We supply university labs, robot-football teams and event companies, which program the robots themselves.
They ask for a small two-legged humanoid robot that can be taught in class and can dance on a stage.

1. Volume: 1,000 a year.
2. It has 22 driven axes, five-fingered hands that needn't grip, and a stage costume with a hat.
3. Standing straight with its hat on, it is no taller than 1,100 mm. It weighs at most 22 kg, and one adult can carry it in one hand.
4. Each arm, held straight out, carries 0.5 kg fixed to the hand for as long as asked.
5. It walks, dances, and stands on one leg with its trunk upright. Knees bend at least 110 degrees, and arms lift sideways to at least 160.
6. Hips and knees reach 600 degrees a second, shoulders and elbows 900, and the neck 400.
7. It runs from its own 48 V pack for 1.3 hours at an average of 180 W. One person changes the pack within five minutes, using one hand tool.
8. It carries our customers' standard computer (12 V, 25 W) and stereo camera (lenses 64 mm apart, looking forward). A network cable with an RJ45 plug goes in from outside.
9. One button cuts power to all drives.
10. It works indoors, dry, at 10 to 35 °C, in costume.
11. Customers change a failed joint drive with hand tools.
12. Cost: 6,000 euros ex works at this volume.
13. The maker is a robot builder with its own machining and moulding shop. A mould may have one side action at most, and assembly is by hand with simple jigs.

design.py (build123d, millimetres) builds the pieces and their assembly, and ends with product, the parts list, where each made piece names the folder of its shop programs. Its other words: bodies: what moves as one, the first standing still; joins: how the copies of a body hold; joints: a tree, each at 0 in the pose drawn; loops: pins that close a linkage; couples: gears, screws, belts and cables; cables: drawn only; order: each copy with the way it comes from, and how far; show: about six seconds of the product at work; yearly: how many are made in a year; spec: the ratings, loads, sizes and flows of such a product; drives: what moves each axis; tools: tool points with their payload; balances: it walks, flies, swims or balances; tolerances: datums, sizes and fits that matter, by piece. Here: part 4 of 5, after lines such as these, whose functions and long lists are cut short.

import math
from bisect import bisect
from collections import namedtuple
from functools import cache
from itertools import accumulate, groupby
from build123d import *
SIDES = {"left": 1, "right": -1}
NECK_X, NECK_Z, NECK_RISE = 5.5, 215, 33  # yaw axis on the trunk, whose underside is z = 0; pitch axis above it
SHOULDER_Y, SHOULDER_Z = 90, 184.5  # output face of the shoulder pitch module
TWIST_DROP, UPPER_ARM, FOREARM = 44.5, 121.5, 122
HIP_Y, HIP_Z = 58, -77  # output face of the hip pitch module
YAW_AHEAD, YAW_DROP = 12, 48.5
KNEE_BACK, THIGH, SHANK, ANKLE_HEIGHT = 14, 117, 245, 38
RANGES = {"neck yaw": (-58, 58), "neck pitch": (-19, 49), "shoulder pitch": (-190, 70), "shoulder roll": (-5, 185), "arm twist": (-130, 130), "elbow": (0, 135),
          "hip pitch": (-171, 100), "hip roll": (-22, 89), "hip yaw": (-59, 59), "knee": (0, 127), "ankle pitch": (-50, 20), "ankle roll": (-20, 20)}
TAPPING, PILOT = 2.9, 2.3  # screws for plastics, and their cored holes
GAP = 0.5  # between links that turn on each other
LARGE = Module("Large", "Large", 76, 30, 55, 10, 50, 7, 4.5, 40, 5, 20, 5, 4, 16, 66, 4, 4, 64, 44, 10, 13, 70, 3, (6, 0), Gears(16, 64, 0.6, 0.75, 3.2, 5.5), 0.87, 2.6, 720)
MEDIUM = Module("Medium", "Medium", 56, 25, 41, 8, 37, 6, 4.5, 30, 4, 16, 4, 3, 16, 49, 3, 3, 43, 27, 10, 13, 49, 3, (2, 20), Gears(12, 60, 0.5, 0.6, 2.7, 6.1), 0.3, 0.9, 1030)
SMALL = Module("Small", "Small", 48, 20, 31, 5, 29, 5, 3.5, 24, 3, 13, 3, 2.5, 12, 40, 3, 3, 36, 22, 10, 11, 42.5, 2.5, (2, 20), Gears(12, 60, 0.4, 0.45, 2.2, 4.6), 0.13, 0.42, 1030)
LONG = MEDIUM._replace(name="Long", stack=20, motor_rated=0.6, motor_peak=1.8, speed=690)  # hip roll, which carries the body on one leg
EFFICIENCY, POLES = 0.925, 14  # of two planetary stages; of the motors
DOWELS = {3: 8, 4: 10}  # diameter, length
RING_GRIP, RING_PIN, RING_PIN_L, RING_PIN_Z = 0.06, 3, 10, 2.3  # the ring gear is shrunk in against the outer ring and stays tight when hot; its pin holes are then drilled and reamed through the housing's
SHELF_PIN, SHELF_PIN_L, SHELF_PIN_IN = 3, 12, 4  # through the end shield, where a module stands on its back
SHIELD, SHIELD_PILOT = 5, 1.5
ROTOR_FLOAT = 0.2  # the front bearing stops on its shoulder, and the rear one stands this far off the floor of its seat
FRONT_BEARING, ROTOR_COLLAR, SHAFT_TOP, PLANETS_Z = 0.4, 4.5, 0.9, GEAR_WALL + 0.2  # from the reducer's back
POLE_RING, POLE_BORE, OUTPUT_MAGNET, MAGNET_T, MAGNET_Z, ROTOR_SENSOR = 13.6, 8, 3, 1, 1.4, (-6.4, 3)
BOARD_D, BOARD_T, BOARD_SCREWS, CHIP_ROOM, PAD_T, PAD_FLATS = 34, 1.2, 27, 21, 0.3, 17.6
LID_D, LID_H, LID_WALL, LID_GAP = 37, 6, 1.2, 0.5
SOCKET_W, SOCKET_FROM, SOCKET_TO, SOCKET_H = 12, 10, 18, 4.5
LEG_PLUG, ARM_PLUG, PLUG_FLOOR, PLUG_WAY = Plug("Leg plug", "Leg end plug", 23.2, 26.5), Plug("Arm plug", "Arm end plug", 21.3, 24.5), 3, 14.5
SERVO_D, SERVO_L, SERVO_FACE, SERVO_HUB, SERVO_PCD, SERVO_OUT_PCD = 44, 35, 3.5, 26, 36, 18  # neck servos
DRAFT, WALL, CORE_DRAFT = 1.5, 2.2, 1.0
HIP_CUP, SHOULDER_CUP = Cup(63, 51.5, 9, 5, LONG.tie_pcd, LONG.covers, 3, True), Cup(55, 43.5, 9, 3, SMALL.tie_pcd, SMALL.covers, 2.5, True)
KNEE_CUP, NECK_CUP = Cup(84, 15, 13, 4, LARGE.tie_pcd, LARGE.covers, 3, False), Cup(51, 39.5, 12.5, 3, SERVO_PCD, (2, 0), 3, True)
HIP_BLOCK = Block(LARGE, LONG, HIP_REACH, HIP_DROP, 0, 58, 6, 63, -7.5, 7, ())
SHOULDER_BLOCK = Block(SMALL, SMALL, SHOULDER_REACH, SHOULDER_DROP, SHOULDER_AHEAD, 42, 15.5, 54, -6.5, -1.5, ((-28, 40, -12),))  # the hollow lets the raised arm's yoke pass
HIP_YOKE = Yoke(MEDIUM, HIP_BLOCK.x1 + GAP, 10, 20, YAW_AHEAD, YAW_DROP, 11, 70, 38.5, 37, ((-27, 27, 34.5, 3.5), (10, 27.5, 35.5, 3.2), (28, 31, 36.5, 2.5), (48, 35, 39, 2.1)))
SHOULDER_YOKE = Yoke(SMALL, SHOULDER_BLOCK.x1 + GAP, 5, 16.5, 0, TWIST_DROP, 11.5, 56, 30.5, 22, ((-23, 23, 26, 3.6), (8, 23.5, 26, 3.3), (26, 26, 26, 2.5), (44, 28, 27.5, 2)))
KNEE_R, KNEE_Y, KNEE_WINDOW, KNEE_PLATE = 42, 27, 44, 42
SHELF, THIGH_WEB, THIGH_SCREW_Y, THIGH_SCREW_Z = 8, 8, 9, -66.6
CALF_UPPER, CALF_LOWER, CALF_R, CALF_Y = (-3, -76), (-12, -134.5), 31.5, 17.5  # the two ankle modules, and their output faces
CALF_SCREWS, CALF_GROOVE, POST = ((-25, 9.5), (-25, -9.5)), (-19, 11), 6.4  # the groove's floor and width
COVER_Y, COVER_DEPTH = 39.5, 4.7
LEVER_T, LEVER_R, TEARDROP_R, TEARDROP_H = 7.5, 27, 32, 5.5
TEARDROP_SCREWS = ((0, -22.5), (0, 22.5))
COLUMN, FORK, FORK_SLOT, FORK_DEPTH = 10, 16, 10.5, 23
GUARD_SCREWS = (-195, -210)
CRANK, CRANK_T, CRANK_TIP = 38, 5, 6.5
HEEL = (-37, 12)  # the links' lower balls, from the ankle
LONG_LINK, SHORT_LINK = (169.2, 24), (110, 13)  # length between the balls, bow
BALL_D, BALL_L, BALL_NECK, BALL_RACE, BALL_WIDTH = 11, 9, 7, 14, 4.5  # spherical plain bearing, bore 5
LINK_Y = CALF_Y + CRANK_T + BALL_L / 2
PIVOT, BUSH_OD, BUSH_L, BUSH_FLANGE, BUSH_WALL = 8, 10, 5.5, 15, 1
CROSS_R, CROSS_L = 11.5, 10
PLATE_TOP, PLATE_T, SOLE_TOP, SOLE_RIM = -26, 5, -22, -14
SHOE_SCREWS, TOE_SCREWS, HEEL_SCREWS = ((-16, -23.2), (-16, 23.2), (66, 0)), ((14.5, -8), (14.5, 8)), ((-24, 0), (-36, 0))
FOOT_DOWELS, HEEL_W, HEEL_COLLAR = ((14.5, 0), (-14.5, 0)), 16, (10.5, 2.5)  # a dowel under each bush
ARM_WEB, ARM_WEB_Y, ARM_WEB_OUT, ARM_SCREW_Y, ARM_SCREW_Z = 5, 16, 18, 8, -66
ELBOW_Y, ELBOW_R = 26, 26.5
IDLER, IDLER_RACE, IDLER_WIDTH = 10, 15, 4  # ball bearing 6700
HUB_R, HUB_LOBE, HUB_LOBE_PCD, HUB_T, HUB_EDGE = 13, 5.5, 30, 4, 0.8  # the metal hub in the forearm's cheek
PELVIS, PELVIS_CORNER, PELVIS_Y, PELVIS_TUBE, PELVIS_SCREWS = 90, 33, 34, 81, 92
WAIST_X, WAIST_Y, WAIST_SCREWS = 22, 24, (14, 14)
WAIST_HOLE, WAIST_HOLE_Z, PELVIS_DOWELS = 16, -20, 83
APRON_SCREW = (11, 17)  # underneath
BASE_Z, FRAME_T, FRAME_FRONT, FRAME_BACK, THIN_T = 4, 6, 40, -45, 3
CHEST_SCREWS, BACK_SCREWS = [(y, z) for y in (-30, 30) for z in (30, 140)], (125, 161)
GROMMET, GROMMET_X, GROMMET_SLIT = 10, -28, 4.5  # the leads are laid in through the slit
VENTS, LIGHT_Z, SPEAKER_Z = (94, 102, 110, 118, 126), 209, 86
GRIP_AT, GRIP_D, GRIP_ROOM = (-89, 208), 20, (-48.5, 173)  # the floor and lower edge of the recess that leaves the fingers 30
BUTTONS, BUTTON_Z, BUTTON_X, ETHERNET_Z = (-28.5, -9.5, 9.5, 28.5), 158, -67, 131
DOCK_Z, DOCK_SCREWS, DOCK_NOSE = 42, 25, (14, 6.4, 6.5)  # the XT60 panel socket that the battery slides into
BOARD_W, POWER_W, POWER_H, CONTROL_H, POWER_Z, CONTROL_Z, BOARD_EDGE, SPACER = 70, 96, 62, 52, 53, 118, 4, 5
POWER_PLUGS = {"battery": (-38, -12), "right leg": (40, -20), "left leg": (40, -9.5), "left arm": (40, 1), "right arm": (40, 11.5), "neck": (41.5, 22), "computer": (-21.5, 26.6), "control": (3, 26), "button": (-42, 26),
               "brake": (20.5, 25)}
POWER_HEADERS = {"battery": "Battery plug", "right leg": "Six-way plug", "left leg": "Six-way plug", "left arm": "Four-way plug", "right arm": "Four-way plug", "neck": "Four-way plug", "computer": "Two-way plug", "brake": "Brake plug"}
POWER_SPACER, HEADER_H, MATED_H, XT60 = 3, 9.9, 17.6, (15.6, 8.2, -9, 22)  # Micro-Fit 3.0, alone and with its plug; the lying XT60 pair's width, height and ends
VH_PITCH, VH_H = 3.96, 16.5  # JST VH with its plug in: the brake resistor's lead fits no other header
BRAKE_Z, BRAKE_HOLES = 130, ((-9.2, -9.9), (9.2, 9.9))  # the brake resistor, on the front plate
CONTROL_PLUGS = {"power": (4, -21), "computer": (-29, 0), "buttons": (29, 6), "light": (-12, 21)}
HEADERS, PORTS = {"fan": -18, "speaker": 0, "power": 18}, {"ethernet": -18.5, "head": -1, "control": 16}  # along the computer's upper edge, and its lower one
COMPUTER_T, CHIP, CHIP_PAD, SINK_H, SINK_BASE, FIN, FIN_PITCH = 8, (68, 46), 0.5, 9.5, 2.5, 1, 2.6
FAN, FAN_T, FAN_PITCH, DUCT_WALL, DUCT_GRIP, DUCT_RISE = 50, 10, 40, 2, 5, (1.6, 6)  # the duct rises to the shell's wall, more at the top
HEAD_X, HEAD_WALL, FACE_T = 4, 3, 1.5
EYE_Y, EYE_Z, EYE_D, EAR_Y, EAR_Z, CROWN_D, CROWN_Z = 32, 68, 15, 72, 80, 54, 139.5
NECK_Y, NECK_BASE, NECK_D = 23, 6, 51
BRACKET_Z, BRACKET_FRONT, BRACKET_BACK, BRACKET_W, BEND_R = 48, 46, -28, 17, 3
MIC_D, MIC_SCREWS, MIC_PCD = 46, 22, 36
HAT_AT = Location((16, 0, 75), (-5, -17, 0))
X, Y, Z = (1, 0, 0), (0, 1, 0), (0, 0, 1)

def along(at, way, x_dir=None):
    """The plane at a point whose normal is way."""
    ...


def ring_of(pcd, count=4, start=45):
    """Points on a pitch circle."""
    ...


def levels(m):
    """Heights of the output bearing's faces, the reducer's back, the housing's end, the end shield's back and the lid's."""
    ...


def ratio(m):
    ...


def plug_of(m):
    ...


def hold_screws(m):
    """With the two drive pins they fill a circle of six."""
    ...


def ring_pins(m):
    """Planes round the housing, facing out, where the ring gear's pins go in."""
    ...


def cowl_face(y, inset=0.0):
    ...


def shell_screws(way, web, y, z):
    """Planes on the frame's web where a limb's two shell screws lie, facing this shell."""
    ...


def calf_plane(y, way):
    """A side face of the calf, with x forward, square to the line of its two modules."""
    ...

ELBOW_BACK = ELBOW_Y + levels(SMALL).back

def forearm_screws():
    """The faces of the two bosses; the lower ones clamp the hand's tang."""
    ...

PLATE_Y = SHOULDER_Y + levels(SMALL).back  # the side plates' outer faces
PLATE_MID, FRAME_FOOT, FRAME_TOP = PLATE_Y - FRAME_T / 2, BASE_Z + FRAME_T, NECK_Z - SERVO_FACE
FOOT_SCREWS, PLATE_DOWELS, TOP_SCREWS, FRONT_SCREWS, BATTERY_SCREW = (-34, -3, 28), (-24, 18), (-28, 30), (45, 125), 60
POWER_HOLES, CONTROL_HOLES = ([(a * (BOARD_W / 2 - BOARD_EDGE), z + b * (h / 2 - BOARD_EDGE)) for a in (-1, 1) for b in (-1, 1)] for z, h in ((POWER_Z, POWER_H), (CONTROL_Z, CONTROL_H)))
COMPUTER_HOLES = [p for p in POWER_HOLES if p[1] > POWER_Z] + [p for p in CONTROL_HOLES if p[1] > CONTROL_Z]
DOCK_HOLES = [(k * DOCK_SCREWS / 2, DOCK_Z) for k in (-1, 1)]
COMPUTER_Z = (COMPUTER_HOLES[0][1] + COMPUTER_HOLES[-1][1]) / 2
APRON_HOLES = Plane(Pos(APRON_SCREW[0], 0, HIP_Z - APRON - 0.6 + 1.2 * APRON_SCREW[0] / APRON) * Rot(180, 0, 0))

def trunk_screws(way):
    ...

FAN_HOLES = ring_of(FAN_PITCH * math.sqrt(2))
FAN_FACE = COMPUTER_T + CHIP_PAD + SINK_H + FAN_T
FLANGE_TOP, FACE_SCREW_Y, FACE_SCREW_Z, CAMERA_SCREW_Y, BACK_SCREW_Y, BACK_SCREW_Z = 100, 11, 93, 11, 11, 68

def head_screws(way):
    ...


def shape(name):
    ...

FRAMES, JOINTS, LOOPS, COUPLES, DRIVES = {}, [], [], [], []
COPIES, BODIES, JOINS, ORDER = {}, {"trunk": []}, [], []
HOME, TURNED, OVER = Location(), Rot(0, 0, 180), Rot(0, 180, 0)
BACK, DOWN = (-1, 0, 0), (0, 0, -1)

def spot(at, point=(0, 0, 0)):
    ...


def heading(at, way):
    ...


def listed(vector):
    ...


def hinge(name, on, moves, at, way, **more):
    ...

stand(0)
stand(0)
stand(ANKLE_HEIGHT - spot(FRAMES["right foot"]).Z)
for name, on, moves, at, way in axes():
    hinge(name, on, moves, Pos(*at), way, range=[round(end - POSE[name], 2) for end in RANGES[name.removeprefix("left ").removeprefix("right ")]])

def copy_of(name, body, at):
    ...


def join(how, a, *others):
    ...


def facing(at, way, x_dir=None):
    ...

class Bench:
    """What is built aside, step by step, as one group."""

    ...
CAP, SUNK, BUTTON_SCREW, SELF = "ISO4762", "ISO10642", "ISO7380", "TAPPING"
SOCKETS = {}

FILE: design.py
def module(m, joint, case, at, output, out_at, drives=None, through=False, last=False, **more):
    """A joint module: its housing at a place on one body, its flange on another, and its rotor, which turns with the joint."""
    bench, z, rotor, N = Bench(f"{joint} module"), levels(m), f"{joint} rotor", m.name
    FRAMES[rotor] = FRAMES[case] * at
    up = lambda place, height: place * Pos(0, 0, height)
    housing = bench.put(f"{N} through housing" if through else f"{N} housing", case, at)
    outer, inner = bench.bearing(f"{m.size} output bearing", (case, up(at, z.front)), (output, up(out_at, z.front)), DOWN)
    flange = bench.put(f"{m.size} output flange", output, out_at)
    ring, carrier, sun = copy_of(f"{N} ring gear", case, at), copy_of(f"{N} planet carrier", output, out_at), copy_of(f"{N} sun", rotor, up(HOME, z.gear))
    bench.step([ring, carrier, sun], heading(FRAMES[rotor], DOWN), 70)
    bench.dowels(RING_PIN, RING_PIN_L, case, [at * plane.offset(-RING_PIN_L - 0.2).location for plane in ring_pins(m)], housing, also=ring)
    bench.screws(SUNK, m.hold_m, m.hold_l, output, out_at, hold_screws(m))
    stator = bench.put(f"{N} stator", case, up(at, z.gear), DOWN)
    aside = Bench(f"{joint} rotor and bearings")
    shaft = aside.put("Long rotor shaft" if m is LONG else "Rotor shaft", rotor, up(HOME, z.gear))
    front = aside.bearing("Rotor bearing", (case, up(at, z.gear + FRONT_BEARING)), (rotor, up(HOME, z.gear + FRONT_BEARING)), Z)
    magnets = aside.put(f"{N} rotor", rotor, up(HOME, z.gear), DOWN)
    shoulder = z.back + SHIELD + 2 + ROTOR_FLOAT
    rear = aside.bearing("Rotor bearing", (case, up(at, shoulder)), (rotor, up(HOME, shoulder)), DOWN)
    bench.take(aside, rotor, DOWN, 70)
    if through:
        for p, diamond in zip(ring_of(m.tie_pcd, 2, 0), (False, True)):
            bench.dowels(SHELF_PIN, SHELF_PIN_L, case, [at * Pos(*p, z.end + SHELF_PIN_IN) * OVER], housing, diamond)
    else:
        bench.dowels(m.dowel, DOWELS[m.dowel], case, [at * Pos(*p, -GAP - DOWELS[m.dowel]) for p in ring_of(m.mount_pcd, 2, 90)], housing)
    shield = bench.put(f"{m.size} end shield", case, up(at, z.back), DOWN)
    join("glue", shaft, sun, magnets, bench.put("Rotor encoder magnet", rotor, up(HOME, z.back), DOWN))
    join("glue", carrier, bench.put("Output encoder magnet", output, up(out_at, z.back + MAGNET_Z), DOWN))
    back, p = up(at, z.back) * OVER, plug_of(m)
    bench.put("Thermal pad", case, up(back, -PAD_T))
    board = bench.put("Driver board", case, back)
    join("solder", board, bench.put("Drive socket", case, up(back, BOARD_T)))
    bench.put("Module lid", case, up(back, LID_GAP))
    bench.screws(SUNK, 2, 10, case, up(back, LID_H), ring_of(BOARD_SCREWS, 2, 0))
    bench.put(p.last if last else p.name, case, up(back, BOARD_T), Y, 20)
    bench.screws(CAP, 2, 6, case, up(back, PLUG_FLOOR), [(0, p.screw)])
    join("press", housing, outer, ring)
    join("glue", housing, stator)
    join("press", flange, inner)
    join("press", shaft, front[1], rear[1])
    join("glue", ring, front[0])
    join("glue", shield, rear[0])
    turns = next(j for j in JOINTS if j["name"] == joint)
    same = Vector(*turns["axis"]).dot(heading(FRAMES[rotor], Z)) * (1 if turns["on"] == case else -1)
    hinge(rotor, case, rotor, at, Z)
    COUPLES.append({"follows": rotor, "drive": joint, "ratio": round(same) * ratio(m), "between": [sun, carrier], "unit": True})
    gain = ratio(m) * EFFICIENCY
    DRIVES.append({"joint": drives or joint, "by": [stator, magnets], "rated": round(m.motor_rated * gain, 1), "peak": round(m.motor_peak * gain, 1), "speed": m.speed, "brake": False, **more})
    SOCKETS[joint] = (case, back * Pos(0, p.end, (BOARD_T + SOCKET_H) / 2))
    return bench


def mount(bench, m, inside, body, at, tie=10, behind_wall=None):
    """A module goes into its seat, face first, onto its dowels, and is screwed there."""
    if tie:
        inside.screws(CAP, m.tie_m, tie, body, at * Pos(0, 0, levels(m).back) * OVER, ring_of(m.tie_pcd))
    bench.take(inside, body, heading(at, DOWN), 75)
    bench.screws(SUNK, m.mount_m, 2 * m.mount_m + 4, body, at * Pos(0, 0, -GAP), [p for p in ring_of(m.mount_pcd) if p != behind_wall])
    if behind_wall:
        bench.screws(BUTTON_SCREW, m.mount_m, 30, body, at * Pos(0, 0, KNEE_Y + LEVER_T - CALF_Y), [behind_wall])


def shelve(bench, m, inside, body, at):
    """A module stands by its back on a shelf or plate, on two dowels; its tie screws go down through it from the face."""
    bench.take(inside, body, heading(at, Z), 40)
    bench.screws(CAP, m.tie_m, round(6 - m.face - levels(m).back), body, at * Pos(0, 0, -m.face), ring_of(m.tie_pcd))


def cover(bench, name, c, body, back):
    """A drum over the back of a module, whose plane this is, facing out."""
    bench.put(name, body, back * Pos(0, 0, c.stand - c.length))
    bench.screws(BUTTON_SCREW, c.m, 12 if c.stand < 10 else 16, body, back * Pos(0, 0, c.stand), ring_of(c.pcd, *c.screws))


def shells(bench, name, body, web, y, z, length):
    bench.shell(f"{name} front shell", body, shell_screws(1, web, y, z), X)
    bench.put(f"{name} back shell", body, way=BACK)
    bench.screws(CAP, 3, length, body, facing((-web - WALL, 0, z), BACK), [(-y, 0), (y, 0)])


def on_yoke(limb, name, y, body, length):
    """The yoke goes on the flange of the module that heads a limb."""
    bench = Bench(f"{body} and limb")
    bench.take(limb, body, Z)
    bench.put(f"{name} yoke", body)
    bench.screws(SUNK, y.module.out_m, length, body, Pos(y.ahead, 0, y.base - y.drop), ring_of(y.module.out_pcd))
    return bench


def hang(bench, side, name, b, y, cup, limb, lengths):
    """Block, roll module, drum, limb and cowl of a hip or shoulder, on the trunk."""
    s, body, yoke = SIDES[side], f"{side} {name.lower()}", f"{side} {name.lower()} yoke"
    axis, face = Pos(b.back, s * b.reach, -b.drop), facing((y.x, 0, 0), X)
    bench.put(f"{side.capitalize()} {name.lower()} block", body, axis, (0, s, 0))
    bench.screws(SUNK, b.pitch.out_m, lengths[0], body, facing((0, s * b.disc_t, 0), (0, s, 0)), ring_of(b.pitch.out_pcd))
    case = axis * face * Rot(0, 0, s * 90)  # its socket looks toward the trunk
    mount(bench, b.roll, module(b.roll, f"{body} roll", body, case, yoke, face), body, case)
    cover(bench, f"{name} drum", cup, body, case * Pos(0, 0, levels(b.roll).back) * OVER)
    bench.take(limb, yoke, X, 60)
    bench.screws(CAP, b.roll.out_m, lengths[1], yoke, face * Pos(0, 0, y.cheek), ring_of(b.roll.out_pcd))
    cowl = bench.put(f"{name} cowl", yoke, way=X)
    bench.screws(BUTTON_SCREW, 3, 6, yoke, face * Pos(0, 0, y.cheek + WALL))
    return cowl, yoke, cowl_face(y).location


def round_cap(bench, body, at, seat):
    cap = bench.put("Round cap", body, at)
    join("glue", cap, seat, bench.put("Large trim ring", body, at * Pos(0, 0, 1)))  # the cap sticks by a ring of transfer tape and peels off


def crank_angle(axis, heel, length):
    """The angle, from straight ahead upward, at which a crank about (x, y, z) holds its ball at a link's length from the heel's."""
    dx, dy, dz = heel - Vector(axis)
    far = math.hypot(dx, dz)
    return math.atan2(dz, dx) + math.acos((CRANK ** 2 + far ** 2 + dy ** 2 - length ** 2) / (2 * CRANK * far))


def lower_leg(side):
    s, shank, ankle, foot = SIDES[side], f"{side} shank", f"{side} ankle", f"{side} foot"
    bench = Bench(f"{side} lower leg")
    frame = bench.put(f"{side.capitalize()} shank frame", shank)
    aside = Bench(f"{side} ankle cross")
    cross = aside.put("Ankle cross", ankle)
    for k in (-1, 1):
        join("press", cross, aside.put("Ankle bush", ankle, facing((0, k * (FORK_SLOT - BUSH_WALL - 0.03), 0), (0, k, 0)), travel=15))
    bench.take(aside, ankle, DOWN, 70)
    join("press", frame, bench.put("Ankle pin", shank, facing((0, -s * FORK, -SHANK), (0, s, 0))))
    for name, k, dowel in (("Toe block", 1, FOOT_DOWELS[0]), ("Heel block", -1, FOOT_DOWELS[1])):
        aside = Bench(f"{side} {name.lower()}")
        block = aside.put(name, foot)
        join("press", block, aside.put("Ankle bush", foot, facing((k * (CROSS_L + BUSH_WALL), 0, 0), (-k, 0, 0)), travel=15))
        aside.dowels(3, DOWELS[3], foot, [Pos(*dowel, PLATE_TOP + DOWELS[3] / 2) * OVER], block)
        bench.take(aside, foot, (k, 0, 0), 30)
    bench.shell("Shoe", foot, [along((*p, PLATE_TOP), Z) for p in SHOE_SCREWS], DOWN)
    plate = bench.put("Foot plate", foot, way=DOWN)
    under = Pos(0, 0, PLATE_TOP - PLATE_T) * Rot(180, 0, 0)
    bench.screws(SUNK, 4, 12, foot, under, TOE_SCREWS + HEEL_SCREWS)
    bench.screws(BUTTON_SCREW, 3, 10, foot, under, SHOE_SCREWS)
    join("glue", plate, bench.put("Sole", foot, way=DOWN))
    join("press", block, bench.put("Heel shaft", foot, facing((HEEL[0], 0, HEEL[1]), Y)))
    ankles = (("upper", CALF_UPPER, s, "Long link", LONG_LINK[0], "pitch", "roll"), ("lower", CALF_LOWER, -s, "Short link", SHORT_LINK[0], "roll", "pitch"))
    for which, (x, z), k, _, length, first, second in ankles:
        crank, at = f"{side} {which} crank", facing((x, k * CALF_Y, z), (0, k, 0), (0, 0, -k))
        angle = crank_angle((x, k * LINK_Y, z), spot(FRAMES[shank].inverse() * FRAMES[foot], (HEEL[0], k * LINK_Y, HEEL[1])), length)
        FRAMES[crank] = FRAMES[shank] * facing((x, k * CALF_Y, z), (0, k, 0), (math.cos(angle), 0, math.sin(angle)))
        hinge(crank, shank, crank, at, Z)
        hidden = max(ring_of(MEDIUM.mount_pcd), key=lambda p: spot(at, (*p, 0)).dot(Vector(-1, 0, 1)))  # up and behind, under the lever's wall
        mount(bench, MEDIUM, module(MEDIUM, crank, shank, at, crank, HOME, f"{side} ankle {first}", last=which == "lower", **{"with": f"{side} ankle {second}"}), shank, at, behind_wall=hidden if which == "upper" else None)
    for which, _, k, name, length, *_ in ankles:
        crank, link = f"{side} {which} crank", f"{side} {name.lower()}"
        bench.put("Ankle crank", crank)
        bench.screws(SUNK, 4, 10, crank, Pos(0, 0, CRANK_T), ring_of(MEDIUM.out_pcd))
        ends = ((crank, Pos(CRANK, 0, CRANK_T + BALL_L / 2)), (foot, facing((HEEL[0], k * LINK_Y, HEEL[1]), (0, k, 0))))
        top, heel = (spot(FRAMES[body] * at) for body, at in ends)
        run, across = (heel - top).normalized(), heading(FRAMES[shank], (0, -1, 0))
        FRAMES[link] = Plane(top, x_dir=run, z_dir=across - run * across.dot(run)).location
        aside = Bench(link)
        eye = aside.put(name, link)
        for (body, at), x in zip(ends, (0, length)):
            race = copy_of("Link race", link, Pos(x, 0, 0))
            aside.step([race, copy_of("Link ball", body, at)], heading(FRAMES[link], Z), 20)
            join("press", eye, race)
        bench.take(aside, shank, (0, k, 0), 40)
        for body, at in ends:
            bench.screws(BUTTON_SCREW, 5, 14, body, at * Pos(0, 0, BALL_L / 2))
        JOINTS.append({"name": link, "type": "ball", "on": crank, "moves": link, "at": listed(top), "axis": listed(heading(FRAMES[link], Z))})
        LOOPS.append({"between": [link, foot], "type": "ball", "at": listed(heel), "axis": listed(heading(FRAMES[link], Z))})
    bench.shell("Shin guard", shank, [along((COLUMN, 0, z), X) for z in GUARD_SCREWS], (0.8, 0, 0.6))
    bench.screws(CAP, 3, 25, shank, facing((-COLUMN, 0, 0), BACK, (0, -1, 0)), [(0, z) for z in GUARD_SCREWS])
    for k in (-1, 1):
        bench.put(f"{side.capitalize()} calf cover", shank, calf_plane(k * (COVER_Y - COVER_DEPTH), k).location)
        bench.screws(SUNK, 3, 30, shank, calf_plane(k * COVER_Y, k).location, CALF_SCREWS)
    return bench


def leg(side):
    s, thigh, shank, yoke = SIDES[side], f"{side} thigh", f"{side} shank", f"{side} hip yoke"
    bench, out = Bench(f"{side} leg"), (0, s, 0)
    bench.put(f"{side.capitalize()} thigh frame", thigh)
    shelve(bench, MEDIUM, module(MEDIUM, f"{side} hip yaw", thigh, Rot(0, 0, 90), yoke, Pos(YAW_AHEAD, 0, -YAW_DROP), through=True), thigh, Rot(0, 0, 90))
    knee = facing((-KNEE_BACK, s * KNEE_Y, -THIGH), out, (-s, 0, 0))
    mount(bench, LARGE, module(LARGE, f"{side} knee", thigh, knee, shank, facing((0, s * KNEE_Y, 0), out, Z)), thigh, knee)
    cover(bench, "Knee cap", KNEE_CUP, thigh, knee * Pos(0, 0, levels(LARGE).back) * OVER)
    shells(bench, "Thigh", thigh, THIGH_WEB, THIGH_SCREW_Y, THIGH_SCREW_Z, 25)
    bench.take(lower_leg(side), shank, out)
    lever = facing((0, s * (KNEE_Y + LEVER_T), 0), out, (s, 0, 0))
    bench.screws(SUNK, 5, 14, shank, lever, ring_of(LARGE.out_pcd))
    bench.put("Knee lever cap", shank, lever)
    bench.screws(SUNK, 3, 10, shank, lever * Pos(0, 0, TEARDROP_H), TEARDROP_SCREWS)
    return on_yoke(bench, "Hip", HIP_YOKE, yoke, 16)


def arm(side):
    s, Side, upper, fore, yoke = SIDES[side], side.capitalize(), f"{side} upper arm", f"{side} forearm", f"{side} shoulder yoke"
    bench, out, inward = Bench(f"{side} arm"), (0, s, 0), (0, -s, 0)
    bench.put("Arm frame", upper, HOME if s > 0 else TURNED)
    shelve(bench, SMALL, module(SMALL, f"{side} arm twist", upper, Rot(0, 0, 90), yoke, Pos(0, 0, -TWIST_DROP), through=True), upper, Rot(0, 0, 90))
    elbow = facing((0, s * ELBOW_Y, -UPPER_ARM), out, (-s, 0, 0))
    mount(bench, SMALL, module(SMALL, f"{side} elbow", upper, elbow, fore, facing((0, s * ELBOW_Y, 0), out), last=True), upper, elbow, tie=0)
    back = elbow * Pos(0, 0, levels(SMALL).back) * OVER
    idler = bench.put("Elbow idler", upper, back)
    bench.screws(SUNK, SMALL.tie_m, 20, upper, back * Pos(0, 0, ELBOW_Y + ELBOW_BACK - GAP), ring_of(SMALL.tie_pcd))
    shells(bench, "Arm", upper, ARM_WEB, ARM_SCREW_Y, ARM_SCREW_Z, 16)
    aside = Bench(f"{side} outer forearm")
    hub, outer = aside.put("Elbow hub", fore, HOME if s > 0 else TURNED), aside.put(f"{Side} outer forearm", fore, way=out, travel=40)
    join("overmould", outer, hub)
    bench.take(aside, fore, out, 70)
    cheek = facing((0, s * (ELBOW_Y + HUB_T), 0), out)
    bench.screws(SUNK, 3, 8, fore, cheek, ring_of(SMALL.out_pcd))
    join("glue", outer, bench.put("Elbow cap", fore, cheek))  # by transfer tape: it peels off to reach the screws
    bench.put(f"{Side} hand", fore, way=inward)
    seat_y = -s * (ELBOW_Y + IDLER_WIDTH)
    race, ring = bench.bearing("Idler bearing", (fore, facing((0, seat_y, 0), inward)), (upper, facing((0, seat_y, -UPPER_ARM), inward)), Z)
    join("press", idler, ring)
    join("glue", race, bench.put(f"{Side} inner forearm", fore, way=inward))
    for boss, length in zip(forearm_screws(), (13, 19)):
        bench.screws(SELF, TAPPING, length, fore, facing((0, -s * (boss.origin.Y + WALL), boss.origin.Z), inward))
    return on_yoke(bench, "Shoulder", SHOULDER_YOKE, yoke, 16)


def pelvis():
    whole = Bench("pelvis")
    for side, s in SIDES.items():
        bench, turn = Bench(f"{side} pelvis"), HOME if s > 0 else TURNED
        bench.dowels(4, DOWELS[4], "trunk", [turn * facing((PELVIS_DOWELS / 2, DOWELS[4] / 2, HIP_Z), (0, -1, 0))], bench.put("Pelvis half", "trunk", turn))
        at = facing((0, s * HIP_Y, HIP_Z), (0, s, 0), (-s, 0, 0))
        mount(bench, LARGE, module(LARGE, f"{side} hip pitch", "trunk", at, f"{side} hip", facing((0, 0, 0), (0, s, 0))), "trunk", at)
        whole.take(bench, "trunk", (0, s, 0))
    for turn in (HOME, TURNED):
        whole.screws(CAP, 4, 40, "trunk", turn * facing((0, PELVIS_Y, HIP_Z), Y), [p for p in ring_of(PELVIS_SCREWS) if p[0] > 0])
    for turn in (HOME, TURNED):
        whole.put("Pelvis cover", "trunk", turn, X)
        whole.screws(SUNK, 3, 8, "trunk", turn * APRON_HOLES.location, [(0, k * APRON_SCREW[1]) for k in (-1, 1)])
    return whole


def spaced(bench, name, face, holes, height, spacer="Board spacer", gap=SPACER):
    """A board on four spacers."""
    bench.step([copy_of(spacer, "trunk", face * Pos(*p)) for p in holes], heading(FRAMES["trunk"] * face, Z), 20)
    aside, at = Bench(name.lower()), face * Pos(0, height, gap)
    board = aside.put(name, "trunk", at)
    if name == "Power board":
        for outlet, header in POWER_HEADERS.items():
            join("solder", board, aside.put(header, "trunk", at * Pos(*POWER_PLUGS[outlet], 1.6) * Rot(0, 0, 90 * (header == "Two-way plug")), travel=20))
    bench.take(aside, "trunk", heading(face, Z), 70)
    bench.screws(CAP, 3, gap + 7, "trunk", face * Pos(0, 0, gap + 1.6), holes)

def side_wall(side):
    s, bench = SIDES[side], Bench(f"{side} side wall")
    bench.put("Side plate", "trunk", Pos(0, s * PLATE_MID, 0))
    at = facing((0, s * SHOULDER_Y, SHOULDER_Z), (0, s, 0), (s, 0, 0))
    shelve(bench, SMALL, module(SMALL, f"{side} shoulder pitch", "trunk", at, f"{side} shoulder", facing((0, 0, 0), (0, s, 0)), through=True), "trunk", at)
    face = facing((0, s * PLATE_Y, 0), (0, s, 0), (-s, 0, 0))
    if s > 0:
        spaced(bench, "Power board", face, POWER_HOLES, POWER_Z, "Short spacer", POWER_SPACER)
        spaced(bench, "Control board", face, CONTROL_HOLES, CONTROL_Z)
    else:
        spaced(bench, "Computer", face, COMPUTER_HOLES, COMPUTER_Z)
        chip = face * Pos(0, COMPUTER_Z, SPACER + COMPUTER_T)
        join("glue", bench.put("Chip pad", "trunk", chip), bench.put("Heat sink", "trunk", chip * Pos(0, 0, CHIP_PAD)))  # the pad is self-adhesive
        fan, intake = bench.put("Fan", "trunk", chip * Pos(0, 0, CHIP_PAD + SINK_H)), face * Pos(0, COMPUTER_Z, SPACER + FAN_FACE)
        bench.screws(BUTTON_SCREW, 3, 25, "trunk", intake, FAN_HOLES)
        join("glue", fan, bench.put("Fan duct", "trunk", intake))
    return bench


def servo(bench, joint, case, at, output, out_at, way):
    parts = [copy_of("Neck servo case", case, at), copy_of("Neck servo output", output, out_at)]
    bench.step(parts, heading(FRAMES[case] * at, way), 60)
    bench.screws(SUNK, 3, 8, case, at * Pos(0, 0, -GAP), ring_of(SERVO_PCD))
    DRIVES.append({"joint": joint, "by": parts, "rated": 2, "peak": 6, "speed": 460, "brake": False})
    SOCKETS[joint] = (case, at * Pos(0, 15, 4 - SERVO_FACE - SERVO_L) * OVER)


def trunk():
    bench, frame, deck, door = Bench("robot"), Bench("frame"), Bench("top deck"), Bench("back")
    base = frame.put("Base plate", "trunk")
    for x, diamond in zip(PLATE_DOWELS, (False, True)):
        frame.dowels(3, DOWELS[3], "trunk", [Pos(x, k * PLATE_MID, FRAME_FOOT - DOWELS[3] / 2) for k in (-1, 1)], base, diamond)
    for side in SIDES:
        frame.take(side_wall(side), "trunk", Z, 30)
    frame.screws(SUNK, 3, 12, "trunk", Pos(0, 0, BASE_Z) * Rot(180, 0, 0), [(x, k * PLATE_MID) for x in FOOT_SCREWS for k in (-1, 1)])
    bench.take(pelvis(), "trunk", Z)
    bench.take(frame, "trunk", Z)
    bench.screws(SUNK, 5, 16, "trunk", Pos(0, 0, FRAME_FOOT), [(a * WAIST_SCREWS[0], b * WAIST_SCREWS[1]) for a in (-1, 1) for b in (-1, 1)])
    top = deck.put("Top plate", "trunk")
    deck.put("Grommet", "trunk", Pos(GROMMET_X, 0, FRAME_TOP), travel=20)
    servo(deck, "neck yaw", "trunk", Pos(NECK_X, 0, NECK_Z) * Rot(0, 0, 90), "neck", HOME, DOWN)
    bench.take(deck, "trunk", Z)
    bench.screws(SUNK, 3, 8, "trunk", Pos(0, 0, FRAME_TOP + THIN_T), [(x, k * PLATE_MID) for x in TOP_SCREWS for k in (-1, 1)])
    bench.put("Neck bracket", "neck")
    bench.screws(SUNK, 3, 12, "neck", Pos(0, 0, NECK_BASE), ring_of(SERVO_OUT_PCD))
    at = facing((0, NECK_Y, NECK_RISE), Y, DOWN)
    servo(bench, "neck pitch", "neck", at, "head", facing((0, NECK_Y, 0), Y), DOWN)
    cover(bench, "Neck drum", NECK_CUP, "neck", at * Pos(0, 0, -SERVO_FACE - SERVO_L) * OVER)
    join("glue", top, bench.put("Neck collar", "trunk"))
    front = facing((FRAME_FRONT + THIN_T, 0, 0), X)
    dock = Bench("front")
    join("glue", dock.put("Front plate", "trunk"), dock.put("Speaker", "trunk", front * Pos(0, SPEAKER_Z, 0)))
    dock.put("Battery socket", "trunk", way=BACK, travel=30)
    dock.screws(BUTTON_SCREW, 3, 8, "trunk", front, DOCK_HOLES)
    dock.put("Brake resistor", "trunk", front * Pos(0, BRAKE_Z, 0))
    dock.screws(CAP, 3, 6, "trunk", front * Pos(0, BRAKE_Z, 2.2), BRAKE_HOLES)
    bench.take(dock, "trunk", X)
    bench.screws(BUTTON_SCREW, 3, 8, "trunk", front, [(k * PLATE_MID, z) for z in FRONT_SCREWS for k in (-1, 1)])
    chest = bench.shell("Trunk front shell", "trunk", trunk_screws(1), X, 100)
    bench.screws(BUTTON_SCREW, 3, 8, "trunk", facing((FRAME_FRONT, 0, 0), BACK, (0, -1, 0)), CHEST_SCREWS)
    join("glue", chest, bench.put("Status light", "trunk", way=X))
    door.put("Trunk back shell", "trunk")
    for name, nut, y, z in (*(("Push button" if y < BUTTONS[-1] else "Power button", "Button nut", y, BUTTON_Z) for y in BUTTONS), ("Ethernet socket", "Socket nut", 0, ETHERNET_Z)):
        at = facing((BUTTON_X, y, z), BACK)
        door.put(name, "trunk", at)
        door.put(nut, "trunk", at * Pos(0, 0, -2), DOWN, 30)
    bench.take(door, "trunk", BACK, 130)
    bench.screws(CAP, 3, 8, "trunk", facing((FRAME_BACK - WALL, 0, 0), BACK, (0, -1, 0)), [(k * PLATE_MID, z) for z in BACK_SCREWS for k in (-1, 1)])
    bench.put("Handle grip", "trunk", facing((GRIP_AT[0], 0, GRIP_AT[1]), Y), BACK)
    for k in (-1, 1):
        bench.screws(BUTTON_SCREW, 5, 12, "trunk", facing((GRIP_AT[0], k * PLATE_Y, GRIP_AT[1]), (0, k, 0)))
    bench.put("Battery", "trunk", way=BACK, travel=120)
    bench.screws(CAP, 3, 10, "trunk", facing((FRAME_BACK - 4, 0, BATTERY_SCREW), BACK), [(-PLATE_MID, 0), (PLATE_MID, 0)])
    return bench


def head(bench):
    top = Bench("head")
    top.put("Head bracket", "head")
    behind = facing((BRACKET_FRONT, 0, 0), BACK, (0, -1, 0))
    top.put("Camera", "head", way=X)
    top.screws(CAP, 3, 8, "head", behind, [(k * CAMERA_SCREW_Y, EYE_Z + 11) for k in (-1, 1)])
    bench.take(top, "head", Y, 60)
    bench.screws(SUNK, 3, 8, "head", facing((0, NECK_Y + THIN_T, 0), Y), ring_of(SERVO_OUT_PCD))
    halves = [bench.shell("Head front shell", "head", head_screws(1), X, 100)]
    bench.screws(CAP, 3, 8, "head", behind, [(k * FACE_SCREW_Y, FACE_SCREW_Z) for k in (-1, 1)])
    join("glue", halves[0], bench.put("Visor", "head", way=X))
    halves.append(bench.put("Head back shell", "head", way=BACK))
    bench.screws(CAP, 3, 6, "head", facing((BRACKET_BACK - THIN_T - WALL, 0, BACK_SCREW_Z), BACK), [(-BACK_SCREW_Y, 0), (BACK_SCREW_Y, 0)])
    lid, at = Bench("crown"), Pos(HEAD_X, 0, CROWN_Z)
    crown = lid.put("Crown", "head", at)
    lid.put("Microphone ring", "head", at, DOWN)
    lid.screws(SELF, 2.2, 6.5, "head", at * Pos(0, 0, -1.6) * OVER, ring_of(MIC_SCREWS, 2, 0))
    bench.take(lid, "head", Z, 30)
    join("glue", crown, halves[0])  # the back shell comes off by its screws
    for k in (-1, 1):
        round_cap(bench, "head", facing((HEAD_X, k * EAR_Y, EAR_Z), (0, k, 0)), halves[0])
    return halves


def robot():
    bench = trunk()
    for side in SIDES:
        cowl, yoke, face = hang(bench, side, "Hip", HIP_BLOCK, HIP_YOKE, HIP_CUP, leg(side), (12, 16))
        round_cap(bench, yoke, face, cowl)
        cowl, yoke, face = hang(bench, side, "Shoulder", SHOULDER_BLOCK, SHOULDER_YOKE, SHOULDER_CUP, arm(side), (20, 10))
        join("glue", cowl, bench.put("Small trim ring", yoke, face))
    halves = head(bench)
    costume = [copy_of(name, "trunk", HOME) for name in ("Shirt front", "Jacket", "Tie")]
    bench.steps += [{"put": [cloth], "in_place": "tied"} for cloth in costume]  # the costume is wrapped round the trunk and closed with hook-and-loop tape
    JOINS.extend([costume[1], f"Trunk {half} shell-1", "rests"] for half in ("front", "back"))
    join("sew", costume[0], *costume[1:])
    join("rests", bench.put("Hat", "head", HAT_AT, travel=100), *halves)
    ORDER.extend(bench.steps)


robot()


def placed(name):
    return [at * shape(name) for at in COPIES[name]]


# ---------------------------------------------------------------- leads; each has slack for its joint's whole range
CABLES = []
LEG_LEAD, CALF_LEAD, ARM_LEAD, THIN_LEAD, PACK_WIRE, WIRE, FINE_WIRE = 4.5, 4, 3.5, 3, 3.5, 1.8, 1.3
PLUG_REACH = 26  # a USB or RJ45 plug with its boot; the lead runs straight through it


def lead(d, *stations):
    """A cable in arcs through stations (body, point)."""
    points = [spot(FRAMES[body], p) for body, p in stations]
    runs = [b - a for a, b in zip(points, points[1:])]
    ways = [(a.normalized() * b.length + b.normalized() * a.length).normalized() for a, b in zip(runs, runs[1:])]
    first, last = (run * (2 * way.dot(run) / run.dot(run)) - way for run, way in ((runs[0], ways[0]), (runs[-1], ways[-1])))
    CABLES.append({"d": d, "finish": "black rubber", "through": [[body, listed(p), listed(w)] for (body, _), p, w in zip(stations, points, (first, *ways, last))]})


def on(body, s, *points):
    return [(body, (x, s * y, z)) for x, y, z in points]


def socket(joint, *aside):
    """Where a lead leaves a joint's plug: aside from the middle of its end, in the link's frame."""
    body, at = SOCKETS[joint]
    return body, tuple(spot(at) + Vector(*aside))


def outlet(name, along=0):
    """Where a lead leaves its plug on the power board."""
    u, v = POWER_PLUGS[name]
    out, up = (XT60[1] / 2, XT60[3]) if name == "battery" else (VH_H if name == "brake" else MATED_H * (name in POWER_HEADERS), 0)
    return "trunk", (along - u, PLATE_Y + POWER_SPACER + 1.6 + out, POWER_Z + v + up)


def control(name, along=0, up=0):
    u, v = CONTROL_PLUGS[name]
    return "trunk", (along - u, PLATE_Y + SPACER + 1.6, CONTROL_Z + v + up)


def header(name, along=0):
    return "trunk", (HEADERS[name] + along, -PLATE_Y - SPACER - 8, COMPUTER_Z + 30.5)


def port(name, height):
    """Into a socket on the computer's lower edge, at this height over its board."""
    return [("trunk", (PORTS[name], -PLATE_Y - SPACER - height, COMPUTER_Z - 27 - far)) for far in (PLUG_REACH + 9, PLUG_REACH, 0)]


lead(LEG_LEAD, outlet("left leg"), *on("trunk", 1, (-27, 73.5, 39), (-11.5, 73, 29.5), (0, 66, 15.5), (2, 58.5, 2), (2.5, 45.5, -8.5), (2, 32.5, -13), (2, 18, -16.5), (2, 8, -22.5), (2, 1.5, -38.5)), socket("left hip pitch", 2.5, 0, 0))
lead(LEG_LEAD, outlet("right leg"), *on("trunk", 1, (-28.5, 73.5, 29), (-4, 75, 22), (24, 65.5, 17.5), (41.5, 49.5, 16), (53.5, 25, 15.5), (55.5, -24.5, 19.5), (44.5, -50.5, 23), (26, -65.5, 20), (9.5, -66, 10), (1.5, -57.5, -1), (1, -44.5, -10), (1.5, -31.5, -14), (2, -20, -15.5), (3.5, -8, -21.5), (4, -2.5, -43.5)), socket("right hip pitch", 2.5, 0, 0))
lead(ARM_LEAD, outlet("left arm"), *on("trunk", 1, (-34, 73.5, 65), (-26.5, 76.5, 89.5), (-17, 73.5, 128.5), (-7, 62.5, 147), (-1.5, 52.5, 155)), socket("left shoulder pitch", 2, 0, 0))
lead(ARM_LEAD, outlet("right arm"), *on("trunk", 1, (-39.5, 72.5, 73.5), (-41, 75, 99.5), (-48.5, 63, 130.5), (-47.5, 43, 140), (-32.5, 15, 141.5), (-11, -15, 144.5), (-1, -35.5, 154)), socket("right shoulder pitch", 2, 0, 0))
for side, s in SIDES.items():
    hip, thigh, shank, shoulder, upper = (f"{side} {link}" for link in ("hip", "thigh", "shank", "shoulder", "upper arm"))
    loop = on("trunk", 1, (-1, 59.5, -6), (7.5, 92, -8.5), (2, 117.5, -38), (-26.5, 91, -54.5), (-31, 85.5, -55.5), (-57, 52.5, -67.5)) if s > 0 else on("trunk", -1, (-4, 53, -8), (10.5, 98, -11), (4.5, 119, -36.5), (-23, 95, -54), (-33.5, 76.5, -57.5), (-46, 44.5, -82))
    loop += on(hip, 1, (-61, 0, -12.5)) if s > 0 else on(hip, -1, (-54.5, 5.5, -20))
    lead(LEG_LEAD, socket(f"{hip} pitch", -2.5, 0, 0), *on("trunk", s, (-2.5, 2.5, -43.5), (-2.5, 5.5, -25.5), (-3, 27.5, -14), (-3.5, 34.5, -12)), *loop, socket(f"{hip} roll", 0, 0, 2.5))
    loop = on(hip, 1, (-48.5, -0.5, -39.5), (-16, 12.5, -69.5)) + on(thigh, 1, (-35, -35.5, -38), (-43.5, -25, -52), (-44.5, -13.5, -56.5)) if s > 0 else on(hip, -1, (-49, 0, -38), (-18, 4, -68.5)) + on(thigh, -1, (-19.5, -43, -41.5), (-38, -30.5, -66), (-43.5, -17, -65.5))
    lead(LEG_LEAD, socket(f"{hip} roll", 0, 0, -2.5), *loop, *on(thigh, s, (-38, -1.5, -56)), socket(f"{hip} yaw", 0, s * 2.5, 0))
    lead(LEG_LEAD, socket(f"{hip} yaw", 0, -s * 2.5, -1), *on(thigh, s, (-29.5, -9.5, -55), (-28, -19.5, -60.5), (-20.5, -27, -69.5), (-15.5, -28, -79)), socket(f"{side} knee", 0, 0, 0))
    loop = on(shank, 1, (-25, -17, -43.5), (-34.5, 3.5, -53), (-41.5, 13, -69.5), (-44.5, -7, -90.5), (-36, -27, -82.5)) if s > 0 else on(shank, -1, (-19, -18, -46), (-33, 5, -55.5), (-40.5, 12, -69.5), (-44.5, -8, -90.5), (-35.5, -27.5, -82))
    lead(CALF_LEAD, socket(f"{side} knee", 6, 0, -4), *on(thigh, s, (-2.5, -28.5, -98.5), (7, -31.5, -117.5), (-16.5, -33, -140.5), (-28.5, -32.5, -140.5), (-35.5, -31.5, -139), (-54, -25, -132.5)), *loop, socket(f"{side} upper crank", 0, s * 0.8, 0))
    lead(CALF_LEAD, socket(f"{side} upper crank", 2, 0, -6), *on(shank, s, (-35, -29, -88.5), (-38.5, -21, -95), (-37.5, -4.5, -99.5), (-37.5, 6, -101), (-39, 19.5, -105), (-39.5, 30, -116)), socket(f"{side} lower crank", 2, 0, 6))
    loop = on("trunk", 1, (-85, 86.5, 142.5), (-96, 113.5, 159), (-96, 121, 195)) + on(shoulder, 1, (-78, 15.5, -5.5)) if s > 0 else on("trunk", -1, (-72.5, 76, 145), (-68.5, 88, 110), (-48.5, 103.5, 74), (-22, 110, 104)) + on(shoulder, -1, (-48, 25, -21.5))
    lead(ARM_LEAD, socket(f"{shoulder} pitch", -2, 0, 0), *on("trunk", s, (-10, 52, 158), (-28.5, 60.5, 156.5), (-48, 65.5, 154.5), (-55, 67.5, 153)), *loop, socket(f"{shoulder} roll", 0, 0, 2))
    loop = on(shoulder, 1, (-41, 26, -22), (-21.5, 32.5, -54)) + on(upper, 1, (-18, -29, -48), (-21, -16, -83), (-30, 8.5, -73)) if s > 0 else on(shoulder, -1, (-41.5, 25, -23), (-32, 11, -52)) + on(upper, -1, (-16.5, -34, -56.5), (-22, -9.5, -83.5), (-29.5, 7, -72.5))
    lead(ARM_LEAD, socket(f"{shoulder} roll", 0, 0, -2), *loop, *on(upper, s, (-28.5, 3.5, -50.5)), socket(f"{side} arm twist", 0, 0, 0))
    lead(ARM_LEAD, socket(f"{side} arm twist", 3, -s * 4, -1.6), *on(upper, s, (-20.5, -9, -57), (-16, -15.5, -64), (-7, -20, -77), (-1.5, -20, -91)), socket(f"{side} elbow", 0, 0, 0))
lead(PACK_WIRE, outlet("battery", 3.6), *on("trunk", 1, (47, 55, 69.5), (55.5, 47.5, 75), (61.5, 30.5, 68.5), (57.5, 17.5, 55), (51.5, 9.5, 47)), ("trunk", (FRAME_FRONT + 6, 3.6, DOCK_Z)))
lead(PACK_WIRE, outlet("battery", -3.6), *on("trunk", 1, (35, 57.5, 71.5), (45, 53.5, 92), (59.5, 35.5, 87), (58.5, 16, 63.5), (52, 4, 50)), ("trunk", (FRAME_FRONT + 6, -3.6, DOCK_Z)))
lead(THIN_LEAD, outlet("neck"), *on("trunk", 1, (-43, 71.5, 85.5), (-50, 66.5, 114.5), (-52.5, 49, 137), (-46.5, 34, 145.5), (-34, 18, 153.5), (-19, 6, 169.5)), socket("neck yaw", 0, 2, 0))
lead(THIN_LEAD, socket("neck yaw", 0, -2, 0), *on("trunk", 1, (-23.5, -4, 180.5), (-30.5, -4, 191), (-28.5, -2, 208.5), (-28, -2, 215)), *on("neck", 1, (-45, -10.5, 21), (-44.5, -19, 29.5), (-27, -24.5, 38.5)), socket("neck pitch", 0, 0, 0))
lead(THIN_LEAD, outlet("control"), *on("trunk", 1, (-1, 65.5, 75), (-0.5, 74.5, 86), (-2, 68, 98)), control("power"))
lead(THIN_LEAD, outlet("computer"), *on("trunk", 1, (28, 70, 84.5), (46, 59.5, 101.5), (55, 35.5, 111.5), (58, -29, 113.5), (47.5, -58, 127), (30, -63.5, 136.5)), header("power"))
lead(THIN_LEAD, control("computer"), *on("trunk", 1, (32.5, 67.5, 116.5), (44.5, 77, 94), (53, 60, 64), (56.5, 28.5, 40.5), (59, 1, 35), (55, -38, 35), (42.5, -52, 31), (27.5, -57.5, 32.5)), *port("control", 5.2))
lead(CALF_LEAD, ("trunk", (BUTTON_X + 21, -3, ETHERNET_Z)), *on("trunk", 1, (-42, -18.5, 137), (-47, -40.5, 136.5), (-50.5, -55.5, 124.5), (-49, -61, 84.5), (-57, -54.5, 42.5), (-37, -58, 28)), *port("ethernet", 8.2))
lead(THIN_LEAD, ("head", (BRACKET_FRONT + THIN_T, 28, EYE_Z)), *on("head", 1, (35.5, 29, 73.5), (10, 29, 76.5), (-7, 26.5, 69.5), (-21.5, 21.5, 51.5), (-25, 17.5, 39), (-27, 13, 23.5)), *on("neck", 1, (-30.5, 7.5, 24)),
     *on("trunk", 1, (-27, 2, 216.5), (-27.5, 1.5, 208.5), (-31.5, -3, 182), (-39.5, -20.5, 157), (-46.5, -41, 142), (-48.5, -56, 129), (-48.5, -71.5, 89), (-43, -74, 49), (-25, -67.5, 29.5), (-10, -61.5, 31.5)), *port("head", 5.2))
lead(THIN_LEAD, ("head", (HEAD_X, 15, CROWN_Z - 1.6)), *on("head", 1, (-1, 21.5, 122.5), (-9, 29, 97), (-16, 30.5, 73), (-22, 26, 51), (-25.5, 21.5, 37.5), (-29.5, 15, 20.5)), *on("neck", 1, (-34.5, 7, 23)),
     *on("trunk", 1, (-29.5, 0.5, 216), (-30.5, 0.5, 207.5), (-36, -5.5, 182.5), (-42, -23, 158), (-47, -41.5, 145.5), (-48, -58.5, 131), (-44.5, -74, 88), (-39.5, -77, 55), (-25.5, -74, 33), (-8.5, -68.5, 34)), *port("head", 13.5))
for k in (-1, 1):  # plus and minus
    fan = on("trunk", -1, (-18, 63, 139.5), (-15.5, 69, 137)) if k < 0 else on("trunk", -1, (-16, 63.5, 139.5), (-13.5, 69.5, 137))
    lead(FINE_WIRE, header("fan", k), *fan, ("trunk", (k - 13, -PLATE_Y - SPACER - FAN_FACE + 7.5, COMPUTER_Z + FAN / 2)))
    speaker = on("trunk", -1, (5, 62, 144.5), (31, 63, 147.5), (47, 54.5, 122), (47.5, 35.5, 94.5)) if k < 0 else on("trunk", -1, (6.5, 61.5, 141.5), (28.5, 61.5, 140), (45.5, 53, 124), (48, 32.5, 98))
    lead(FINE_WIRE, header("speaker", k), *speaker, ("trunk", (FRAME_FRONT + THIN_T + 1, -20, SPEAKER_Z + k)))
    light = on("trunk", 1, (15.5, 56, 142.5), (30.5, 57.5, 157), (44, 39.5, 181), (44.5, 7.5, 202.5)) if k < 0 else on("trunk", 1, (17.5, 56, 142.5), (32, 58, 157), (44, 40.5, 182.5), (44.5, 10.5, 203.5))
    lead(FINE_WIRE, control("light", k), *light, ("trunk", (46, 2 * k, LIGHT_Z)))
    brake = on("trunk", 1, (-13, 74.5, 85.5), (20.5, 74, 107.5), (44.5, 54, 118), (58, 11, 116), (53.5, -16, 123.5)) if k < 0 else on("trunk", 1, (-12, 72.5, 84.5), (20, 73, 111.5), (42, 54, 126.5), (48.5, 35, 129.5))
    lead(WIRE, outlet("brake", k * VH_PITCH / 2), *brake, ("trunk", (FRAME_FRONT + THIN_T + 7, 23 * k, BRAKE_Z)))
KEY_WAYS = ([control("buttons", 0, -2.5), *on("trunk", 1, (-33.5, 56.5, 123.5), (-47, 57, 130.5), (-52, 39, 136), (-39.5, 17, 138), (-29.5, -10.5, 149.5), (-37.5, -24.5, 156.5))],
            [control("buttons"), *on("trunk", 1, (-33, 57, 126.5), (-46, 58, 140), (-47, 44.5, 149), (-37, 22, 148.5), (-40, -1.5, 154.5))],
            [control("buttons", 0, 2.5), *on("trunk", 1, (-34, 56, 130.5), (-44.5, 55, 143), (-47, 46.5, 152.5), (-41.5, 28, 158), (-42, 17.5, 158.5))],
            [outlet("button"), *on("trunk", 1, (39, 60.5, 82.5), (18.5, 71, 100), (-26, 69.5, 129.5), (-48, 55, 145.5), (-49, 45.5, 150), (-46, 34.5, 154.5))])
for y, way in zip(BUTTONS, KEY_WAYS):
    lead(WIRE, *way, ("trunk", (BUTTON_X + 23, y, BUTTON_Z)))


def dance(seconds, **limbs):
    names = {"neck": ("neck yaw", "neck pitch"), **{f"{side}_{limb}": [f"{side} {axis}" for axis in list(RANGES)[a:b]] for side in SIDES for limb, a, b in (("arm", 2, 6), ("leg", 6, 12))}}
    return {"move": {axis: angle for limb, axes_of in names.items() for axis, angle in zip(axes_of, limbs.get(limb, (0,) * 6))}, "seconds": seconds}


SHOW = [dance(1.1, neck=(-45, 18), right_arm=(-55, 35, 45, -55), left_arm=(-10, 35, 10, -50), left_leg=(-35, -15, -30, 45, -25, 8)),
        dance(0.8, neck=(-15, 25), right_arm=(20, 40, 10, -85), left_arm=(-105, 25, 25, -20), left_leg=(-58, -22, -42, -35, -40, 14)),
        dance(1.0, neck=(30, 10), right_arm=(0, 15, 0, -20), left_arm=(-20, 15, 0, 0)),
        dance(1.2, neck=(40, 20), right_arm=(5, 80, 70, -45), left_arm=(-55, 78, 60, -15), right_leg=(-35, 22, 20, 42, 22, -14)),
        dance(0.9, neck=(-20, 5), right_arm=(-65, 30, -20, -105), left_arm=(-5, 40, -25, 25), right_leg=(-45, 10, -20, -10, 30, 4)),
        dance(1.0)]

if __name__ == "__main__":
    assembly = Compound(children=[
        *placed("Base plate"),  # Base plate
        *placed("Dowel 3x8"),  # Dowel 3x8
        *placed("Diamond pin 3x8"),  # Diamond pin 3x8
        *placed("Side plate"),  # Side plate
        *placed("Small through housing"),  # Small through housing
        *placed("Small output bearing outer ring"),  # Small output bearing outer ring
        *placed("Small output bearing inner ring"),  # Small output bearing inner ring
        *placed("Small output flange"),  # Small output flange
        *placed("Small ring gear"),  # Small ring gear
        *placed("Small planet carrier"),  # Small planet carrier
        *placed("Small sun"),  # Small sun
        *placed("Dowel 3x10"),  # Dowel 3x10
        *placed("Countersunk screw M2.5x12"),  # Countersunk screw M2.5x12
        *placed("Rotor bearing outer ring"),  # Rotor bearing outer ring
        *placed("Rotor bearing inner ring"),  # Rotor bearing inner ring
        *placed("Small stator"),  # Small stator
        *placed("Rotor shaft"),  # Rotor shaft
        *placed("Small rotor"),  # Small rotor
        *placed("Dowel 3x12"),  # Dowel 3x12
        *placed("Diamond pin 3x12"),  # Diamond pin 3x12
        *placed("Small end shield"),  # Small end shield
        *placed("Rotor encoder magnet"),  # Rotor encoder magnet
        *placed("Output encoder magnet"),  # Output encoder magnet
        *placed("Thermal pad"),  # Thermal pad
        *placed("Driver board"),  # Driver board
        *placed("Drive socket"),  # Drive socket
        *placed("Module lid"),  # Module lid
        *placed("Countersunk screw M2x10"),  # Countersunk screw M2x10
        *placed("Arm plug"),  # Arm plug
        *placed("Cap screw M2x6"),  # Cap screw M2x6
        *placed("Cap screw M2.5x45"),  # Cap screw M2.5x45
        *placed("Short spacer"),  # Short spacer
        *placed("Power board"),  # Power board
        *placed("Battery plug"),  # Battery plug
        *placed("Six-way plug"),  # Six-way plug
        *placed("Four-way plug"),  # Four-way plug
        *placed("Two-way plug"),  # Two-way plug
        *placed("Brake plug"),  # Brake plug
        *placed("Cap screw M3x10"),  # Cap screw M3x10
        *placed("Board spacer"),  # Board spacer
        *placed("Control board"),  # Control board
        *placed("Cap screw M3x12"),  # Cap screw M3x12
        *placed("Computer"),  # Computer
        *placed("Chip pad"),  # Chip pad
        *placed("Heat sink"),  # Heat sink
        *placed("Fan"),  # Fan
        *placed("Button screw M3x25"),  # Button screw M3x25
        *placed("Fan duct"),  # Fan duct
        *placed("Countersunk screw M3x12"),  # Countersunk screw M3x12
        *placed("Pelvis half"),  # Pelvis half
        *placed("Dowel 4x10"),  # Dowel 4x10
        *placed("Large housing"),  # Large housing
        *placed("Large output bearing outer ring"),  # Large output bearing outer ring
        *placed("Large output bearing inner ring"),  # Large output bearing inner ring
        *placed("Large output flange"),  # Large output flange
        *placed("Large ring gear"),  # Large ring gear
        *placed("Large planet carrier"),  # Large planet carrier
        *placed("Large sun"),  # Large sun
        *placed("Countersunk screw M4x16"),  # Countersunk screw M4x16
        *placed("Large stator"),  # Large stator
        *placed("Large rotor"),  # Large rotor
        *placed("Large end shield"),  # Large end shield
        *placed("Leg plug"),  # Leg plug
        *placed("Countersunk screw M4x12"),  # Countersunk screw M4x12
        *placed("Cap screw M4x40"),  # Cap screw M4x40
        *placed("Pelvis cover"),  # Pelvis cover
        *placed("Countersunk screw M3x8"),  # Countersunk screw M3x8
        *placed("Countersunk screw M5x16"),  # Countersunk screw M5x16
        *placed("Top plate"),  # Top plate
        *placed("Grommet"),  # Grommet
        *placed("Neck servo case"),  # Neck servo case
        *placed("Neck servo output"),  # Neck servo output
        *placed("Neck bracket"),  # Neck bracket
        *placed("Neck drum"),  # Neck drum
        *placed("Button screw M3x16"),  # Button screw M3x16
        *placed("Neck collar"),  # Neck collar
        *placed("Front plate"),  # Front plate
        *placed("Speaker"),  # Speaker
        *placed("Battery socket"),  # Battery socket
        *placed("Button screw M3x8"),  # Button screw M3x8
        *placed("Brake resistor"),  # Brake resistor
        *placed("Cap screw M3x6"),  # Cap screw M3x6
        *placed("Trunk front shell"),  # Trunk front shell
        *placed("Insert"),  # Insert
        *placed("Status light"),  # Status light
        *placed("Trunk back shell"),  # Trunk back shell
        *placed("Push button"),  # Push button
        *placed("Button nut"),  # Button nut
        *placed("Power button"),  # Power button
        *placed("Ethernet socket"),  # Ethernet socket
        *placed("Socket nut"),  # Socket nut
        *placed("Cap screw M3x8"),  # Cap screw M3x8
        *placed("Handle grip"),  # Handle grip
        *placed("Button screw M5x12"),  # Button screw M5x12
        *placed("Battery"),  # Battery
        *placed("Left thigh frame"),  # Left thigh frame
        *placed("Medium through housing"),  # Medium through housing
        *placed("Medium output bearing outer ring"),  # Medium output bearing outer ring
        *placed("Medium output bearing inner ring"),  # Medium output bearing inner ring
        *placed("Medium output flange"),  # Medium output flange
        *placed("Medium ring gear"),  # Medium ring gear
        *placed("Medium planet carrier"),  # Medium planet carrier
        *placed("Medium sun"),  # Medium sun
        *placed("Countersunk screw M3x16"),  # Countersunk screw M3x16
        *placed("Medium stator"),  # Medium stator
        *placed("Medium rotor"),  # Medium rotor
        *placed("Medium end shield"),  # Medium end shield
        *placed("Cap screw M3x50"),  # Cap screw M3x50
        *placed("Knee cap"),  # Knee cap
        *placed("Thigh front shell"),  # Thigh front shell
        *placed("Thigh back shell"),  # Thigh back shell
        *placed("Cap screw M3x25"),  # Cap screw M3x25
        *placed("Left shank frame"),  # Left shank frame
        *placed("Ankle cross"),  # Ankle cross
        *placed("Ankle bush"),  # Ankle bush
        *placed("Ankle pin"),  # Ankle pin
        *placed("Toe block"),  # Toe block
        *placed("Heel block"),  # Heel block
        *placed("Shoe"),  # Shoe
        *placed("Foot plate"),  # Foot plate
        *placed("Button screw M3x10"),  # Button screw M3x10
        *placed("Sole"),  # Sole
        *placed("Heel shaft"),  # Heel shaft
        *placed("Medium housing"),  # Medium housing
        *placed("Countersunk screw M3x10"),  # Countersunk screw M3x10
        *placed("Button screw M3x30"),  # Button screw M3x30
        *placed("Leg end plug"),  # Leg end plug
        *placed("Ankle crank"),  # Ankle crank
        *placed("Countersunk screw M4x10"),  # Countersunk screw M4x10
        *placed("Long link"),  # Long link
        *placed("Link race"),  # Link race
        *placed("Link ball"),  # Link ball
        *placed("Button screw M5x14"),  # Button screw M5x14
        *placed("Short link"),  # Short link
        *placed("Shin guard"),  # Shin guard
        *placed("Left calf cover"),  # Left calf cover
        *placed("Countersunk screw M3x30"),  # Countersunk screw M3x30
        *placed("Countersunk screw M5x14"),  # Countersunk screw M5x14
        *placed("Knee lever cap"),  # Knee lever cap
        *placed("Hip yoke"),  # Hip yoke
        *placed("Left hip block"),  # Left hip block
        *placed("Countersunk screw M5x12"),  # Countersunk screw M5x12
        *placed("Long housing"),  # Long housing
        *placed("Long ring gear"),  # Long ring gear
        *placed("Long planet carrier"),  # Long planet carrier
        *placed("Long sun"),  # Long sun
        *placed("Long stator"),  # Long stator
        *placed("Long rotor shaft"),  # Long rotor shaft
        *placed("Long rotor"),  # Long rotor
        *placed("Hip drum"),  # Hip drum
        *placed("Button screw M3x12"),  # Button screw M3x12
        *placed("Cap screw M4x16"),  # Cap screw M4x16
        *placed("Hip cowl"),  # Hip cowl
        *placed("Button screw M3x6"),  # Button screw M3x6
        *placed("Round cap"),  # Round cap
        *placed("Large trim ring"),  # Large trim ring
        *placed("Arm frame"),  # Arm frame
        *placed("Small housing"),  # Small housing
        *placed("Arm end plug"),  # Arm end plug
        *placed("Elbow idler"),  # Elbow idler
        *placed("Countersunk screw M2.5x20"),  # Countersunk screw M2.5x20
        *placed("Arm front shell"),  # Arm front shell
        *placed("Arm back shell"),  # Arm back shell
        *placed("Cap screw M3x16"),  # Cap screw M3x16
        *placed("Elbow hub"),  # Elbow hub
        *placed("Left outer forearm"),  # Left outer forearm
        *placed("Elbow cap"),  # Elbow cap
        *placed("Left hand"),  # Left hand
        *placed("Idler bearing outer ring"),  # Idler bearing outer ring
        *placed("Idler bearing inner ring"),  # Idler bearing inner ring
        *placed("Left inner forearm"),  # Left inner forearm
        *placed("Tapping screw 2.9x13"),  # Tapping screw 2.9x13
        *placed("Tapping screw 2.9x19"),  # Tapping screw 2.9x19
        *placed("Shoulder yoke"),  # Shoulder yoke
        *placed("Left shoulder block"),  # Left shoulder block
        *placed("Countersunk screw M3x20"),  # Countersunk screw M3x20
        *placed("Cap screw M2.5x10"),  # Cap screw M2.5x10
        *placed("Shoulder drum"),  # Shoulder drum
        *placed("Button screw M2.5x12"),  # Button screw M2.5x12
        *placed("Shoulder cowl"),  # Shoulder cowl
        *placed("Small trim ring"),  # Small trim ring
        *placed("Right thigh frame"),  # Right thigh frame
        *placed("Right shank frame"),  # Right shank frame
        *placed("Right calf cover"),  # Right calf cover
        *placed("Right hip block"),  # Right hip block
        *placed("Right outer forearm"),  # Right outer forearm
        *placed("Right hand"),  # Right hand
        *placed("Right inner forearm"),  # Right inner forearm
        *placed("Right shoulder block"),  # Right shoulder block
        *placed("Head bracket"),  # Head bracket
        *placed("Camera"),  # Camera
        *placed("Head front shell"),  # Head front shell
        *placed("Visor"),  # Visor
        *placed("Head back shell"),  # Head back shell
        *placed("Crown"),  # Crown
        *placed("Microphone ring"),  # Microphone ring
        *placed("Tapping screw 2.2x6.5"),  # Tapping screw 2.2x6.5
        *placed("Shirt front"),  # Shirt front
        *placed("Jacket"),  # Jacket
        *placed("Tie"),  # Tie
        *placed("Hat"),  # Hat
    ])
